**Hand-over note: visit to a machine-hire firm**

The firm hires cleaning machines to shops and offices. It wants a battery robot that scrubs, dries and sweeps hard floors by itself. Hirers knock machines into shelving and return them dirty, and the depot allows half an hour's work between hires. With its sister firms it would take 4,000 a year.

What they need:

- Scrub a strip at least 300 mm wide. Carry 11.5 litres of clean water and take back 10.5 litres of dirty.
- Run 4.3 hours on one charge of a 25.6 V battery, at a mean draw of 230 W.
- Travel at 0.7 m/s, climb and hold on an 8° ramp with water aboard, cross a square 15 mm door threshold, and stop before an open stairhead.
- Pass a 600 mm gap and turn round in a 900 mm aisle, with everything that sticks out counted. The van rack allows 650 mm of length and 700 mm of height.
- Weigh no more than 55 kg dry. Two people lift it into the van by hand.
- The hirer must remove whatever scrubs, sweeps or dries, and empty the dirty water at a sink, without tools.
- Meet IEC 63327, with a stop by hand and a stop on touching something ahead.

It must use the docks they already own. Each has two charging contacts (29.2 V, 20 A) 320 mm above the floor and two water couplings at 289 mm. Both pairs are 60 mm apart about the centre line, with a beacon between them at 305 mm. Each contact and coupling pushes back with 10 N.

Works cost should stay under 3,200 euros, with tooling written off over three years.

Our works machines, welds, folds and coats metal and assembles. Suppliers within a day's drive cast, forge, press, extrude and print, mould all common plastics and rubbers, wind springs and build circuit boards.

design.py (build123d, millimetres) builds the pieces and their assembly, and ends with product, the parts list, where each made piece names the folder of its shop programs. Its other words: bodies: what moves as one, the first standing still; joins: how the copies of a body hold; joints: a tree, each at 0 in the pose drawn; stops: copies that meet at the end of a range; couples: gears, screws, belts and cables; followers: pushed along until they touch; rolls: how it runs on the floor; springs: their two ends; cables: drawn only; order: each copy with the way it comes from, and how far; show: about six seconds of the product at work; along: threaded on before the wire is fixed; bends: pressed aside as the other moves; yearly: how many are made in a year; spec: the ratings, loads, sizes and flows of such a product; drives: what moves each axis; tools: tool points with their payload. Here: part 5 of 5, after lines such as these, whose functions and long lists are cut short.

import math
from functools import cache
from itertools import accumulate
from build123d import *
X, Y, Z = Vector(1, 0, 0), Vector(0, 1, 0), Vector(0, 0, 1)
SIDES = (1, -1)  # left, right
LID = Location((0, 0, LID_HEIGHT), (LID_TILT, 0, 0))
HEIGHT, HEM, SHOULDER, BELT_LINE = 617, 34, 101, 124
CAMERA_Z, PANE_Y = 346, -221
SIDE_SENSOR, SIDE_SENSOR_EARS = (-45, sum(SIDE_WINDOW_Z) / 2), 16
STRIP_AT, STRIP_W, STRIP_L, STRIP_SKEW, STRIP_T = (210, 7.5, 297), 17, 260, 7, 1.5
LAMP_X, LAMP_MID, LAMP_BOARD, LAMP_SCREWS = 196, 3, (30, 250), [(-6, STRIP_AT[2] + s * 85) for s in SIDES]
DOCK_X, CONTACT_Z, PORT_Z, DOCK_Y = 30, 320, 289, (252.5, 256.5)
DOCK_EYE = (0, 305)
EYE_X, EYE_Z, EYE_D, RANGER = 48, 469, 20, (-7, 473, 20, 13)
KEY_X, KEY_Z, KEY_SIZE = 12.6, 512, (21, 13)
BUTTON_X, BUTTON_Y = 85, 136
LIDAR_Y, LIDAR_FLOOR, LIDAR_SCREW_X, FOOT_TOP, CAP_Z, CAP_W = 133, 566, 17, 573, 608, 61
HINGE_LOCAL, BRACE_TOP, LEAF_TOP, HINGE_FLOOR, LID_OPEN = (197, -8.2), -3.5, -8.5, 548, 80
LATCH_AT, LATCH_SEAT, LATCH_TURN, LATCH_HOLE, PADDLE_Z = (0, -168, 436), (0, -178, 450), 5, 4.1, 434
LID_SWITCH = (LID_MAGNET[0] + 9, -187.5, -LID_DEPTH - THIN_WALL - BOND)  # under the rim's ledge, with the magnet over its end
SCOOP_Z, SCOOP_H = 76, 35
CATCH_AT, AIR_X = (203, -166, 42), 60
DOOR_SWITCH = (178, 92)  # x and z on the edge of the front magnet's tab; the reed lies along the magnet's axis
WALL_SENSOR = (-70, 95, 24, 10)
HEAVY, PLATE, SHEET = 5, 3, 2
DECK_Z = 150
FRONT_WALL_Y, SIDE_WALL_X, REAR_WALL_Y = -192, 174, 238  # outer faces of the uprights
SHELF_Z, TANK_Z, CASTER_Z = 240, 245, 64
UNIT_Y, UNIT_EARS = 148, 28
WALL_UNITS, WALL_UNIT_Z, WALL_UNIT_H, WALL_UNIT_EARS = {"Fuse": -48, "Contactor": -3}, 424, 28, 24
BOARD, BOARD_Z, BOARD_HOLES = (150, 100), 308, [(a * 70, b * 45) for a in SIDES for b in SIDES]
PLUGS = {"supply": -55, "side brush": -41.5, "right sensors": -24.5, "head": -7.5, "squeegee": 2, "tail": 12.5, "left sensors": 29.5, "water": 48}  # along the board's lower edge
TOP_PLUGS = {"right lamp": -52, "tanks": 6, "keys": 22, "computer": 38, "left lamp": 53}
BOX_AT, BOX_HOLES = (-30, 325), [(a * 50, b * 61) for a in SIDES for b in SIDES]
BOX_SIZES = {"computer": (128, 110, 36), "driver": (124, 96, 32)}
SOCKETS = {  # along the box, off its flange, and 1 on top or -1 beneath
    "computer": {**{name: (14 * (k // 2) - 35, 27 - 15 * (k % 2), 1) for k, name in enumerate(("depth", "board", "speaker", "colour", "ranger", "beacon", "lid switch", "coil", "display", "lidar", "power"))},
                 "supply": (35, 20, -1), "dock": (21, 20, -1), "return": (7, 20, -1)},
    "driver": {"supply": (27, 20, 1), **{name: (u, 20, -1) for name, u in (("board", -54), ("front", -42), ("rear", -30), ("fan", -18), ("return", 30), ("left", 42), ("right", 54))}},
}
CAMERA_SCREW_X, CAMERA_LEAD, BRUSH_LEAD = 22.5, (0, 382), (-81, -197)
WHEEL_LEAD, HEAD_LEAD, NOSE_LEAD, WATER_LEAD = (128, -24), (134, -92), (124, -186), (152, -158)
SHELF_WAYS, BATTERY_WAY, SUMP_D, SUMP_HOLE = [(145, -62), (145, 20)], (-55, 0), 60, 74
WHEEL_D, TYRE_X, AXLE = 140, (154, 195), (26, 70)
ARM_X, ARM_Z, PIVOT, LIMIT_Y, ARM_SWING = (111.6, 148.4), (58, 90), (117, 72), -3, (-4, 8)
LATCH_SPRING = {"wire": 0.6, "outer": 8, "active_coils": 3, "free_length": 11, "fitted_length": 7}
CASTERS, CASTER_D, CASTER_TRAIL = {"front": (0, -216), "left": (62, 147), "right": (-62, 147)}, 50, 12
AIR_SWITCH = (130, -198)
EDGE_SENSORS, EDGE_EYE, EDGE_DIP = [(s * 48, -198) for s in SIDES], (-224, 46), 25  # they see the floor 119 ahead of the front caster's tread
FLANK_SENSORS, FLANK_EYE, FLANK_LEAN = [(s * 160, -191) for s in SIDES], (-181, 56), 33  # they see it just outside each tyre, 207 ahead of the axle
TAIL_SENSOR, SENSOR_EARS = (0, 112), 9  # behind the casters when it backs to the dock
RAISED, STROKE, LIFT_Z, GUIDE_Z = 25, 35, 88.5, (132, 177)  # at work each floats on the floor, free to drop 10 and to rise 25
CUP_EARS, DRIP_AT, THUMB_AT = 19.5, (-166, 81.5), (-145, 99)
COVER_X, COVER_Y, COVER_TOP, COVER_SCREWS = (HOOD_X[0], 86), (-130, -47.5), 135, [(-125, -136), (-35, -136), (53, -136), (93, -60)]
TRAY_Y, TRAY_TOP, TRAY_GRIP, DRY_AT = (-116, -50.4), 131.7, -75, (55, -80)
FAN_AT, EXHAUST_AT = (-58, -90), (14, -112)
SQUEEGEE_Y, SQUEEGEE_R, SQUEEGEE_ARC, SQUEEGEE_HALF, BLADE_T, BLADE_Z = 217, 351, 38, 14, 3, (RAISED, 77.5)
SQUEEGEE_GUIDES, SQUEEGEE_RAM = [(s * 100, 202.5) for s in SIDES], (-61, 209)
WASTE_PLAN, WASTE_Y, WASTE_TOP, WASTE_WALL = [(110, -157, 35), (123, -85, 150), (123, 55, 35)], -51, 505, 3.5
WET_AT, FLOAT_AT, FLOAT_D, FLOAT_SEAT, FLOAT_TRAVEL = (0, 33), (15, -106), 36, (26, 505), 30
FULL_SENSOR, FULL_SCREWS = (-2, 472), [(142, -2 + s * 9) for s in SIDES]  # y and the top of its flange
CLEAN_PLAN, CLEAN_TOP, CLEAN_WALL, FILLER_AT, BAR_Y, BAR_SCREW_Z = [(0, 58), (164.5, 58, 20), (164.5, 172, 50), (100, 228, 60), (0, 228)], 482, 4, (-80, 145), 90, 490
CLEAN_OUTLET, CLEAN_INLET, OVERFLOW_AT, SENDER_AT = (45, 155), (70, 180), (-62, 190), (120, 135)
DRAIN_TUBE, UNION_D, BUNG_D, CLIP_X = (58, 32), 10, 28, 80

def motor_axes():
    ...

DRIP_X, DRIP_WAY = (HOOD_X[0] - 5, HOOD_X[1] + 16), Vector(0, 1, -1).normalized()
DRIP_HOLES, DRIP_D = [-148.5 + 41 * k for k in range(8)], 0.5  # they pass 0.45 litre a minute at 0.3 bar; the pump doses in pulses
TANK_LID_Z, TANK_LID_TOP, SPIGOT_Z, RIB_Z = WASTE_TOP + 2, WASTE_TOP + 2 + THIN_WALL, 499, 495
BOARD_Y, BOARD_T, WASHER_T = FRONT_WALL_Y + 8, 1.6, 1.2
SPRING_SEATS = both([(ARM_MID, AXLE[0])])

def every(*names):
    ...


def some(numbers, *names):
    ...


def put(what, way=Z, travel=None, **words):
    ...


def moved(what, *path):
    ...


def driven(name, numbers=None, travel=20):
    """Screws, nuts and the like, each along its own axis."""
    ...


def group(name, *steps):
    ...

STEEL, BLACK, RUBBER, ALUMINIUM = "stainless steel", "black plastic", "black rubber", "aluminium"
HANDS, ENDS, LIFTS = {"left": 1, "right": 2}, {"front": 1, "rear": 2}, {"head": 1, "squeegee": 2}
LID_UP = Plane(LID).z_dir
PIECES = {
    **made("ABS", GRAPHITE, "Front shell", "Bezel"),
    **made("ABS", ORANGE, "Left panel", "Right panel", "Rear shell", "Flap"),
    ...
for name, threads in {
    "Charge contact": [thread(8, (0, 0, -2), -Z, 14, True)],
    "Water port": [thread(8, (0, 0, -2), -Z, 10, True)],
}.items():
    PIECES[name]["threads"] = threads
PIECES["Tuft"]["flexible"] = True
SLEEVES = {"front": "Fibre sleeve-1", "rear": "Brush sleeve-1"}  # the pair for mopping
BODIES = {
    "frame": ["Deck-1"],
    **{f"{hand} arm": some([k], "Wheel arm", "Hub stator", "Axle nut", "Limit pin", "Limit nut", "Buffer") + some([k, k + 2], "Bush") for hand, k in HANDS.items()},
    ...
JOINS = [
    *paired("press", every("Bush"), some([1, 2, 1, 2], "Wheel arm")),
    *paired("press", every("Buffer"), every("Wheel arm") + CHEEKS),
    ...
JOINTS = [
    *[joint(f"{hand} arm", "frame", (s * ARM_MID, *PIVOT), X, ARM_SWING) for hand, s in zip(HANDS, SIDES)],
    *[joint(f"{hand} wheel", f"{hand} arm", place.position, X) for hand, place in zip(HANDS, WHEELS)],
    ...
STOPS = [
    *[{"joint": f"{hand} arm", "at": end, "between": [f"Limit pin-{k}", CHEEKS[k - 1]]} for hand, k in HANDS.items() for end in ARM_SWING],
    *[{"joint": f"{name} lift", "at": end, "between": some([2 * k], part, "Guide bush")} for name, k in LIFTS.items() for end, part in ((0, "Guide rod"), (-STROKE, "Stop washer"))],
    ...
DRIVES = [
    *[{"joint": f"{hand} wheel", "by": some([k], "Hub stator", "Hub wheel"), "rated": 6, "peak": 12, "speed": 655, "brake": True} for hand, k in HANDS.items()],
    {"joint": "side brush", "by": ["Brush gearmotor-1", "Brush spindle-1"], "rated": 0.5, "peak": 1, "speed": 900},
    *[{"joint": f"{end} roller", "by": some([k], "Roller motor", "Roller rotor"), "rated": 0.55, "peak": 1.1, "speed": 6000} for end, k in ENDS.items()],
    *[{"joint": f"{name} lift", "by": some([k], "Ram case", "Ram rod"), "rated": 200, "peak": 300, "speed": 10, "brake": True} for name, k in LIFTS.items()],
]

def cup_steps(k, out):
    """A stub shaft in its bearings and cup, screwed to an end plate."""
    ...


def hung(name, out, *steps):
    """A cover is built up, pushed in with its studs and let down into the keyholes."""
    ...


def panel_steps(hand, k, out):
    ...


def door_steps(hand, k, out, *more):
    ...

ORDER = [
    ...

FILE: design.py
    *[step for end, k in ENDS.items() for step in (group(f"{end} roller", put(f"Roller core-{k}"), *driven("Core pin", [2 * k - 1, 2 * k], 45), put(SLEEVES[end], X, 340)), put(f"@{end} roller", -X, 400))],
    group("idler", put("Idler plate"), *cup_steps(3, -X), *cup_steps(4, -X), put("Shaft collar", -X), *driven("Set screw", [3, 4], 8)),
    put("@idler", -X, 90), put("Thumb screw", -X),
    put("Squeegee spring", -Z, 70), group("carrier", put("Carrier"), put("Hose cuff")), put("@carrier", -Z, 120), *driven("Rod screw", [3, 4]), *driven("Carrier screw"),
    group("squeegee", put("Squeegee body"), put("Squeegee insert"), put("Front blade", -Y), put("Rear blade", Y),
          put("Front strap", -Y), put("Rear strap", Y), *driven("Blade bolt", travel=50), *driven("Blade nut"), *driven("End flap")),
    put("@squeegee", -Z, 160), *[moved(f"Squeegee screw-{k}", Z * 11, X * s * 100) for k, s in enumerate(SIDES, 1)],
    put("Left pod", X, 120), put("Right pod", -X, 120),
    put("Battery", -Z, 240), put("Battery pan", -Z), *driven("Pan screw"),
    *hung("front shell", Y * -220, put("Front shell"), put("Bezel", -Y), put(["Centre pane", "Side pane"], -Y), put("Side window", -X), *driven("Front stud")),
    *panel_steps("left", 1, X), *panel_steps("right", 2, -X),
    *hung("rear shell", Y * 160, put("Rear shell"), put(["Charge contact", "Water port"], Y), put("Dock receiver", Y), *driven("Dock washer"),
          *driven("Dock nut", [1, 2]), *driven("Ring lug"), *driven("Lug washer"), *driven("Dock nut", [3, 4]), *driven("Port elbow"), *driven("Rear stud")),
    *driven("Front shell screw"), *driven("Panel screw"), *driven("Rear shell screw"),
    group("recess", put("Recess"), put(["Colour camera", "Beacon receiver", "Ranger"], -Y), put("Latch spring", Y), put("Latch lever", Y, 45), put("Latch pin", X, 12), moved("Paddle", Z * 5, Y * -50)),
    group("collar", put("Collar"), moved("@recess", Y * 50, Z * -120), put("Speaker", -X)), put("@collar", Z, 130),
    group("rim", put("Rim"), put("Key", -Y), put("Lid switch", -LID_UP)), put("@rim"), *driven("Front top screw", travel=30), *driven("Side top screw", travel=50),
    put(["Hinge base", "Hinge leaf"]), *driven("Rear top screw", travel=55),
    group("filter cover", put("Filter cover"), put("Cover gasket", -Z)),
    group("tank lid", put("Tank lid"), put("Tank gasket", -Z), put(["Float cage", "Float ball"], -Z), put(["Elbow", "Drain union", "Sleeve seal"]), put("Filter", Z, 55), put("@filter cover")),
    group("waste tank", put("Waste tank"), put("Dry cap"), put("Bail", Z, 40), *driven("Bail stud"), *driven("Bail nut"),
          put("@tank lid", Z, 80, aside={"Bail-1": [0, 0, 120]})), put("@waste tank", Z, 340),
    group("lid", put("Lid"), *[put(name, LID_UP, 45) for name in ("Display", "Oval inlay", "Stop button", "Power button")], put(["Stop button nut", "Power button nut"], -LID_UP, 45),
          put("Keeper", -LID_UP), *driven("Keeper screw"), put("Lid magnet", -LID_UP), put("Lid brace", -LID_UP), *driven("Brace screw"),
          put("Lidar foot"), put("Lidar"), *driven("Lidar screw"), put("Lidar cage", Z, 45), put("Lidar cap")),
    put("@lid", LID_UP, 60), *driven("Lid screw"), put("Hinge cover", LID_UP),
    group("side brush", put("Brush hub"), put("Brush magnet"), *driven("Tuft")), put("@side brush", -Z),
    *door_steps("left", 1, X), *door_steps("right", 2, -X, put("Wall sensor", X)),
]


def lead(d, *way, finish=RUBBER):
    """A cable or hose through points of the frame, or of the body that a point names."""
    return {"d": d, "finish": finish, "through": [[p[0], list(p[1:])] if isinstance(p, tuple) and isinstance(p[0], str) else ["frame", list(p)] for p in way]}


def plug(name):
    """Out of a plug of the control board."""
    x, way = (PLUGS[name], -1) if name in PLUGS else (TOP_PLUGS[name], 1)
    return [(x, BOARD_Y + 5, BOARD_Z + way * (BOARD[1] / 2 + reach)) for reach in (0, 14)]


def through(at, side=1, z=DECK_Z):
    return [(side * at[0], at[1], z + 14), (side * at[0], at[1], z - 8)]


def in_lid(*points):
    return [("lid", *(LID * Pos(p)).position) for p in points]


def to_nose(name, s):
    return [*plug(name), (s * 58, -178, 216), (s * 100, -180, 204), *through(NOSE_LEAD, s)]


def to_wheel(hand, s):
    return [*through(WHEEL_LEAD, s), (s * 128, -36, 112), (f"{hand} arm", s * 130, -24, 80), (f"{hand} arm", s * 130, -4, 71), (f"{hand} arm", s * 122, 18, 70), (f"{hand} arm", s * (ARM_X[1] - 18), *AXLE)]


def box_plug(box, name):
    """Out of a socket of the computer or the wheel driver."""
    (u, off, side), s = SOCKETS[box][name], 1 if box == "computer" else -1
    return [(s * (SIDE_WALL_X - SHEET - off), BOX_AT[0] + u, BOX_AT[1] + side * (BOX_SIZES[box][1] / 2 + reach)) for reach in (1, 14)]


def wall_plug(name, u, side):
    """Out of a socket of the fuse box or the contactor."""
    return [(SHEET - SIDE_WALL_X + (28 if name == "Fuse" else 30), WALL_UNITS[name] + u, WALL_UNIT_Z + side * (WALL_UNIT_H / 2 + reach)) for reach in (1, 15)]


def to_lid(s):
    """Through a clip on the tank bar, round a turn of slack for the open lid, clear of the filler, and up beside the hinge."""
    clip = CLEAN_TOP + 3.6
    slack = [(s * x, y, z) for x, y, z in ((52, 88, 488), (36, 104, 491), (52, 120, 495), (68, 104, 500), (52, 88, 505), (36, 104, 509), (33, 126, 514))]
    return [(s * 140, 42, 474), (s * 120, 56, 490), (s * 106, 84, 488), (s * (CLIP_X + 8), BAR_Y, clip), (s * (CLIP_X - 8), BAR_Y, clip), *slack, *in_lid((s * 38, 139, -35))]


CLEAR, RED = "clear", "red plastic"
# Rails: all come from the battery through the isolator in the fuse box.
#   25.6 V through the 5 A fuse for the computer (2 A), which the power button starts and shuts down; it reads the lid switch, and gives 5 V 3 A by USB to cameras, ranger, both beacon receivers and display, and 24 V to the lidar.
#   25.6 V 35 A through the 40 A fuse and the contactor for the wheel driver and all that it feeds; 5 V 1 A on the control board.
#   The contactor's coil is fed by the computer, in series with the stop button: it drops at a stop and at shut-down, and closes again only on a reset at the display.
# Wheel driver: both hub motors with their encoders (2 x 15 A peak) and brakes (2 x 0.4 A), in a 6 mm cable each; fused outlets with CAN for the fan (6 A), the roller motors (2 x 5 A peak) and the control board (3 A).
# Control board: bridges, each limited to 1.4 A, for the two actuators and the side brush; switches for pumps, valve and lamps; inputs for five drop sensors, scoop, wall and side sensors, air switch, keys,
#   the three tank levels (waste full and clean empty end the run, clean full ends the dock's refill) and the two door switches, which stop rollers and wheels.
# Charge contacts: 29.2 V 20 A through the 25 A fuse and its ideal diode, so that they are dead away from the dock.
CABLES = [
    lead(6, (-20, 10, 219), (-104, 10, 219), (-128, 12, 222), (-138, 15, 240), (-133, 8, 280), (-132, -26, 360), (-138, -35, 384), *wall_plug("Fuse", 13, -1)[::-1], finish=RED),  # battery to fuse
    lead(6, *wall_plug("Fuse", 13, 1), (-143, -24, 464), *wall_plug("Contactor", -9, 1)[::-1], finish=RED),  # fuse to contactor
    lead(6, *wall_plug("Contactor", -9, -1), (-150, -4, 384), box_plug("driver", "supply")[0], finish=RED),  # contactor to wheel driver
    lead(6, (-20, -2, 219), (-104, -2, 219), (-132, 4, 220), (-146, 11, 240), *box_plug("driver", "return")[::-1]),  # its return
    lead(4, *wall_plug("Fuse", 0, -1), (-132, -44, 372), (-130, 0, 290), (-137, 24, 242), (-130, 60, 214), (-112, 130, 204), (-86, 176, 200), (-30, 184, 200), (40, 198, 216), (70, 214, 222), (76, 238, 238), (68, 240, 280), (62, 242, 312), (49, 244, CONTACT_Z), finish=RED),  # charge contacts
    lead(4, (-20, -11, 219), (-90, -11, 219), (-110, -9, 217), (-121, 20, 210), (-121, 130, 204), (-120, 190, 208), (-98, 228, 226), (-72, 240, 272), (-62, 242, 312), (-49, 244, CONTACT_Z)),
    lead(4, *wall_plug("Fuse", -13, -1), (-131, -54, 368), (-129, -4, 286), (-140, 22, 246), (-139, 27, 232), (-126, 70, 222), (-104, 112, 214), (0, 112, 218), (104, 112, 214), (140, 40, 214), (146, 22, 240), *box_plug("computer", "supply")[::-1], finish=RED),  # fuse to computer
    lead(4, (-20, 4, 226), (-100, 4, 226), (-114, 18, 222), (-115, 70, 214), (-112, 100, 208), (-96, 112, 208), (0, 112, 212), (104, 112, 209), (147, 52, 215), (154, 16, 245), (154, -16, 247), *box_plug("computer", "return")[::-1]),  # its return
    lead(6, *box_plug("driver", "right"), (-151, 26, 240), (-146, 12, 208), (-132, -18, 192), *to_wheel("right", -1)),
    lead(6, *box_plug("driver", "left"), (-147, 19, 240), (-134, 46, 218), (-116, 104, 226), (-70, 114, 230), (70, 114, 228), (114, 104, 220), (126, 10, 208), *to_wheel("left", 1)),
    lead(5, *box_plug("driver", "fan"), *through(SHELF_WAYS[0], -1, SHELF_Z), (-132, -70, 217), (-104, -82, 214)),
    *[lead(5, *box_plug("driver", end), (-143 - 5 * k, -67, 240), (-136, -92, 210), (-114, -142, 204 + 6 * k), (-72, -172, 200 + 6 * k), (0, -176, 198 + 6 * k), (72, -172, 200 + 6 * k), (114, -142, 200),
           *through((HEAD_LEAD[0], HEAD_LEAD[1] - 3 + 6 * k)), (145, -101 + 6 * k, 122), (141, -101 + 6 * k, 99), (122, -101 + 6 * k, 93),
           ("head", 98, -101 + 6 * k, 97), ("head", 92, y + (13 if k == 0 else -13), z - 5), ("head", 104, y, z)) for k, (end, (y, z)) in enumerate(zip(ENDS, motor_axes()))],  # roller motors, with a loop for the head's stroke
    lead(5, *plug("supply"), (-72, -177, 228), (-106, -174, 232), (-134, -164, 252), (-150, -120, 256), *box_plug("driver", "board")[::-1]),
    lead(4, *to_nose("side brush", -1), (-110, -192, 112), (-84, -197, 94), *through(BRUSH_LEAD, z=CASTER_Z), (-89, -203, 48)),
    *[lead(3, *to_nose(f"{hand} sensors", s), (s * 102, -194, 118), (x + s * 4, y, 96), (x, y, 78), (x, y, CASTER_Z)) for hand, s, (x, y) in zip(HANDS, SIDES, EDGE_SENSORS)],
    *[lead(3, *to_nose(f"{hand} sensors", s), (s * 138, -187, 112), (x - s * 3, y + 5, 92), (x, y + 5, 75)) for hand, s, (x, y) in zip(HANDS, SIDES, FLANK_SENSORS)],
    *[lead(3, *to_nose(f"{hand} sensors", s), (s * 142, -184, 118), (s * 152, -182, 98), (s * (DOOR_SWITCH[0] - 11), -183.5, DOOR_SWITCH[1])) for hand, s in zip(HANDS, SIDES)],  # door switches
    *[lead(3, *to_nose(f"{hand} sensors", s), (s * 134, -194, 112), (s * 139, -210, 86), (s * 139, -224, SCOOP_Z), (s * 139, -233, SCOOP_Z)) for hand, s in zip(HANDS, SIDES)],  # scoop sensors
    lead(3, *to_nose("left sensors", 1), (127, -190, 110), (128, -191, 83)),  # air switch
    lead(3, *plug("right sensors"), (-50, -172, 226), (-116, -154, 216), (-150, -134, 212), (-160, -96, 208), (-174, -66, 204), (-189, -62, 180), (-190, -60, 130), (-192, -54, 100), (-195, -54, 74), (-198, -66, 72), (-195, -70, 88), (-202.5, *WALL_SENSOR[:2])),  # wall sensor: it plugs in, and has a loop for the door
    lead(3, *plug("right sensors"), (-50, -172, 230), (-116, -154, 220), (-150, -134, 216), (-160, -90, 212), (-172, -56, 212), (-182, -47, 234), (-183, SIDE_SENSOR[0], SIDE_SENSOR[1] - 10)),  # side sensor
    lead(3, *plug("tail"), (40, -174, 230), (104, -152, 230), (120, -90, 230), (120, 60, 232), (116, 160, 228), (82, 190, 226), (62, 226, 204), (48, 243, 180), (14, 244, 140), (7, 245, TAIL_SENSOR[1])),
    lead(3, *plug("tanks"), (50, -178, 400), (104, -166, 440), (134, -110, 486), (140, -40, 486), (131, FULL_SENSOR[0] - 12, 484)),
    lead(3, *plug("tanks"), (50, -178, 404), (104, -166, 444), (136, -110, 490), (148, -30, 492), (152, 60, 492), (142, 110, 496), (126, 131, 500), (*SENDER_AT, CLEAN_TOP + 8)),
    lead(3, *plug("head"), (-4, -176, 226), (-2, -166, 214)),
    lead(3, *plug("squeegee"), (-14, -174, 230), (-60, -166, 228), (-110, -146, 226), (-124, -100, 222), (-122, 0, 228), (-122, 130, 232), (-104, 180, 228), (-75, 201, 222)),
    lead(5, *plug("water"), (66, -172, 226), (110, -146, 222), (122, -90, 222), (122, 60, 226), (114, 126, 222), (94, UNIT_Y, 214)),  # feed pump, and on to valve and drain pump
    lead(3, (72, 137, 214), (56, 132, 212), (42, 140, 202)), lead(3, (70, 158, 214), (40, 168, 212), (8, 155, 214)),
    *[lead(3, *plug(f"{hand} lamp"), (s * 76, -176, 384), (s * 112, -168, 360), (s * 134, -160, 250), (s * 152, -104, 204), (s * 162, -40, 205), (s * 178, -24, 208), (s * 188, -20, 250), (s * 196, -19, 284), (s * 198, LAMP_MID - 15, STRIP_AT[2])) for hand, s in zip(HANDS, SIDES)],
    lead(3, *plug("keys"), (26, -170, 412), (28, -168, 488), (24, -182, 506), (16, -204, 510), (KEY_X, -217, KEY_Z)), lead(3, (8, -217, 510), (0, -211, 509), (-8, -217, 510)),
    lead(4, *plug("computer"), (58, -176, 392), (112, -164, 396), (146, -112, 402), (158, -76, 404), *box_plug("computer", "board")[::-1]),
    lead(4, *box_plug("computer", "depth"), (140, -84, 408), (126, -146, 404), (70, -170, 402), (14, -172, 390), (0, -190, 382), (0, -204, 374), (0, -206, CAMERA_Z + 15)),
    lead(4, *box_plug("computer", "colour"), (150, -72, 416), (130, -132, 430), (98, -168, 462), (62, -173, EYE_Z), (EYE_X, -185, EYE_Z)),
    lead(3, *box_plug("computer", "ranger"), (142, -62, 420), (132, -128, 436), (90, -168, 478), (20, -180, 486), (-4, -182, 482), (RANGER[0], -188, RANGER[1])),
    lead(3, *box_plug("computer", "beacon"), (152, -62, 424), (134, -126, 442), (88, -168, 484), (0, -182, 490), (-36, -178, 480), (-EYE_X, -187, EYE_Z)),
    lead(3, *box_plug("computer", "lid switch"), (142, -56, 428), (136, -124, 448), (84, -168, 488), (28, -168, 492), (10, -180, 508), (-14, -186, 511), (LID * Pos(LID_SWITCH) * Pos(11, 0, -2.5)).position),
    lead(3, *box_plug("computer", "speaker"), (138, -96, 428), (134, -116, 452), (144, -123, 462)),
    lead(3, *box_plug("computer", "dock"), (146, 14, 246), (144, 22, 230), (142, 60, 218), (120, 160, 220), (80, 190, 220), (62, 230, 226), (40, 243, 252), (10, 243, 290), (0, 244, 302), (0, 250, DOCK_EYE[1])),
    lead(4, *box_plug("computer", "lidar"), (152, 22, 430), *to_lid(1), *in_lid((30, 140, -20), (8, 135, -18), (1, 133, -8)), ("lid", 0, LIDAR_Y, LIDAR_FLOOR)),
    lead(4, *box_plug("computer", "display"), (142, 20, 430), *to_lid(1), *in_lid((52, 130, -13), (46, 70, -12), (42, -20, -11), (40, -51, -7))),
    lead(3, *box_plug("computer", "power"), (146, 26, 430), *to_lid(1), *in_lid((56, 146, -30), (76, 138, -38), (BUTTON_X, BUTTON_Y, -28))),
    lead(3, *box_plug("computer", "coil"), (150, 16, 430), *to_lid(1)[:5], (0, BAR_Y, 483), *to_lid(-1)[4::-1], (-136, 30, 420), (-138, 16, 390), *wall_plug("Contactor", 9, -1)[::-1]),
    lead(4, *wall_plug("Contactor", 9, 1), *to_lid(-1), *in_lid((-56, 144, -36), (-74, 138, -46), (-BUTTON_X, BUTTON_Y, -38))),  # stop button
    lead(28, ("squeegee", 0, SQUEEGEE_Y, LIFT_Z + 20), (0, SQUEEGEE_Y, 170), (0, 216, 360), (0, 205, 425), (0, 168, 482), (0, 112, 518), (0, WET_AT[1] + 26, TANK_LID_TOP + 17), finish="grey plastic"),  # stretch hose, squeegee to waste tank
    lead(30, ("head", *DRY_AT, COVER_TOP + 13), (*DRY_AT, 190), (*DRY_AT, SHELF_Z - 12), finish="grey plastic"),  # stretch hose, tray to standpipe
    lead(6, (*CLEAN_OUTLET, TANK_Z - 19), (45, 159, 216), (45, 176, 210), (45, 194, 196), (45, 192, 174), (45, 173, 169), finish=CLEAR),  # tank to valve
    lead(6, (31, 123, 169), (36, 110, 174), (52, 108, 190), (66, 110, 174), (71, 121, 169), finish=CLEAR),  # valve to feed pump
    lead(6, (89, 175, 169), (100, 184, 172), (128, 172, 182), (140, 120, 185), (146, 0, 182), (152, -100, 184), (152, -142, 182), through(WATER_LEAD)[0], (149, -158, 147), (128, -155, 135),
         (110, -159, 125), (109, -168, 106), (127, -173, 96), (146, -174, 102), (165, -172, 109), ("head", 178, -168, 104), ("head", 186, DRIP_AT[0], DRIP_AT[1] + 10), finish=CLEAR),  # feed pump to drip bar, with a loop for the head's stroke
    lead(6, (DOCK_X + 14, 242.7, PORT_Z), (58, 240, 296), (62, 236, 335), (62, 236, 455), (65, 220, 494), (69, 194, 506), (*CLEAN_INLET, CLEAN_TOP + 12), finish=CLEAR),  # refill
    lead(6, (*OVERFLOW_AT, CLEAN_TOP + 12), (-62, 202, 506), (-60, 224, 492), (-58, 236, 455), (-56, 235, 300), (-54, 235, 238), (-34, 214, 216), (-17, 198, 186), (-13, 196, 140), finish=CLEAR),  # overflow
    lead(6, (*DRAIN_TUBE, TANK_LID_Z - 9.5), (*DRAIN_TUBE, TANK_Z + 7), finish=CLEAR),  # dip tube
    lead(6, (*DRAIN_TUBE, TANK_LID_TOP + 12), (72, 36, 534), (104, 44, 526), (124, 48, 496), (127, 46, 400), (128, 44, 280), (138, 24, 244), (132, 60, 200), (104, 112, 204), (20, 110, 186), (-13, 121, 169), finish=CLEAR),  # drain
    lead(6, (5, 175, 169), (-6, 188, 176), (-36, 182, 188), (-72, 183, 202), (-85, 206, 220), (-80, 235, 232), (-64, 241, 276), (-DOCK_X - 14, 242.7, PORT_Z), finish=CLEAR),
    lead(4, (*AIR_SWITCH, 89), (120, -200, 104), (95, -203, 100), (68, -216, 82), (AIR_X, -230, 56), (AIR_X, -244, 43), (AIR_X, -259, 42), finish=CLEAR),  # bumper's air tube
]

product = {
    "name": "Floor cleaning robot",
    "yearly": 4000,
    "pieces": PIECES,
    "bodies": BODIES,
    "joins": JOINS,
    "joints": JOINTS,
    "stops": STOPS,
    "drives": DRIVES,
    "couples": [{"follows": f"{end} rotor", "drive": f"{end} roller", "between": some([k], "Motor pulley", "Roller pulley"), "belt": f"Belt-{k}"} for end, k in ENDS.items()],
    "springs": [
        *[{"copy": f"Wheel spring-{k}", "from": ["frame", [*at, DECK_Z - PLATE]], "to": [f"{hand} arm", [*at, ARM_Z[1]]]} for (hand, k), at in zip(HANDS.items(), SPRING_SEATS)],
        {"copy": "Latch spring-1", "from": ["frame", list(LATCH_SEAT)], "to": ["latch", list(Vector(LATCH_SEAT) + Y * LATCH_SPRING["fitted_length"])]},
        *[{"copy": f"Squeegee spring-{k}", "from": ["frame", [*at, DECK_Z]], "to": ["squeegee", [*at, LIFT_Z]]} for k, at in enumerate(SQUEEGEE_GUIDES, 1)],
    ],
    "followers": [{"joint": "ejector", "between": ["Ejector pin-1", "Lid-1"], "toward": 1}],
    "bends": [[tuft, "Tuft guard-1"] for tuft in every("Tuft")],
        "rolls": {"along": [0, -1, 0], "wheels": [[f"{hand} wheel", f"Hub wheel-{k}"] for hand, k in HANDS.items()] + [[f"{name} caster wheel", f"Caster wheel-{k}"] for k, name in enumerate(CASTERS, 1)]},
    "tools": [{"on": "Clean tank-1", "at": [0, 140, 360], "payload_kg": 11.5}, {"on": "Waste tank-1", "at": [0, WASTE_Y, 360], "payload_kg": 10.5}],
    "cables": CABLES,
    "order": ORDER,
    "show": [
        {"move": {f"{name} lift": -RAISED for name in LIFTS}, "seconds": 0.8},
        {"move": {**{f"{name} lift": -STROKE for name in LIFTS}, **{name: STROKE - RAISED for name in LIFTS}}, "seconds": 0.3},
        {"light": True, "move": {"roll": 500, "side brush": 1080, "front roller": 2160, "rear roller": -2160}, "seconds": 3, "steady": True},
        {"move": {joint: 0 for name in LIFTS for joint in (name, f"{name} lift")}, "seconds": 0.8},
        {"move": {"latch": LATCH_TURN}, "seconds": 0.3},
        {"move": {"lid": LID_OPEN}, "seconds": 1.2},
    ],
    "spec": {"size": [490, 540, HEIGHT], "grams": 48000, "volts": 25.6, "watts": 230, "run_hours": 4.3, "flows": [
        {"of": "water", "bar": 0.3, "in": [DRIP_X[1] - 2, *DRIP_AT], "out": list(Vector(DRIP_HOLES[0], *DRIP_AT) + DRIP_WAY * 3.5), "bore": 0.4},
        {"of": "air", "bar": 0.1, "in": [*WET_AT, TANK_LID_Z + 8], "out": [*EXHAUST_AT, DECK_Z + 2], "open": {"float": 0}, "shut": {"float": FLOAT_TRAVEL}, "bore": 5},
    ]},
}
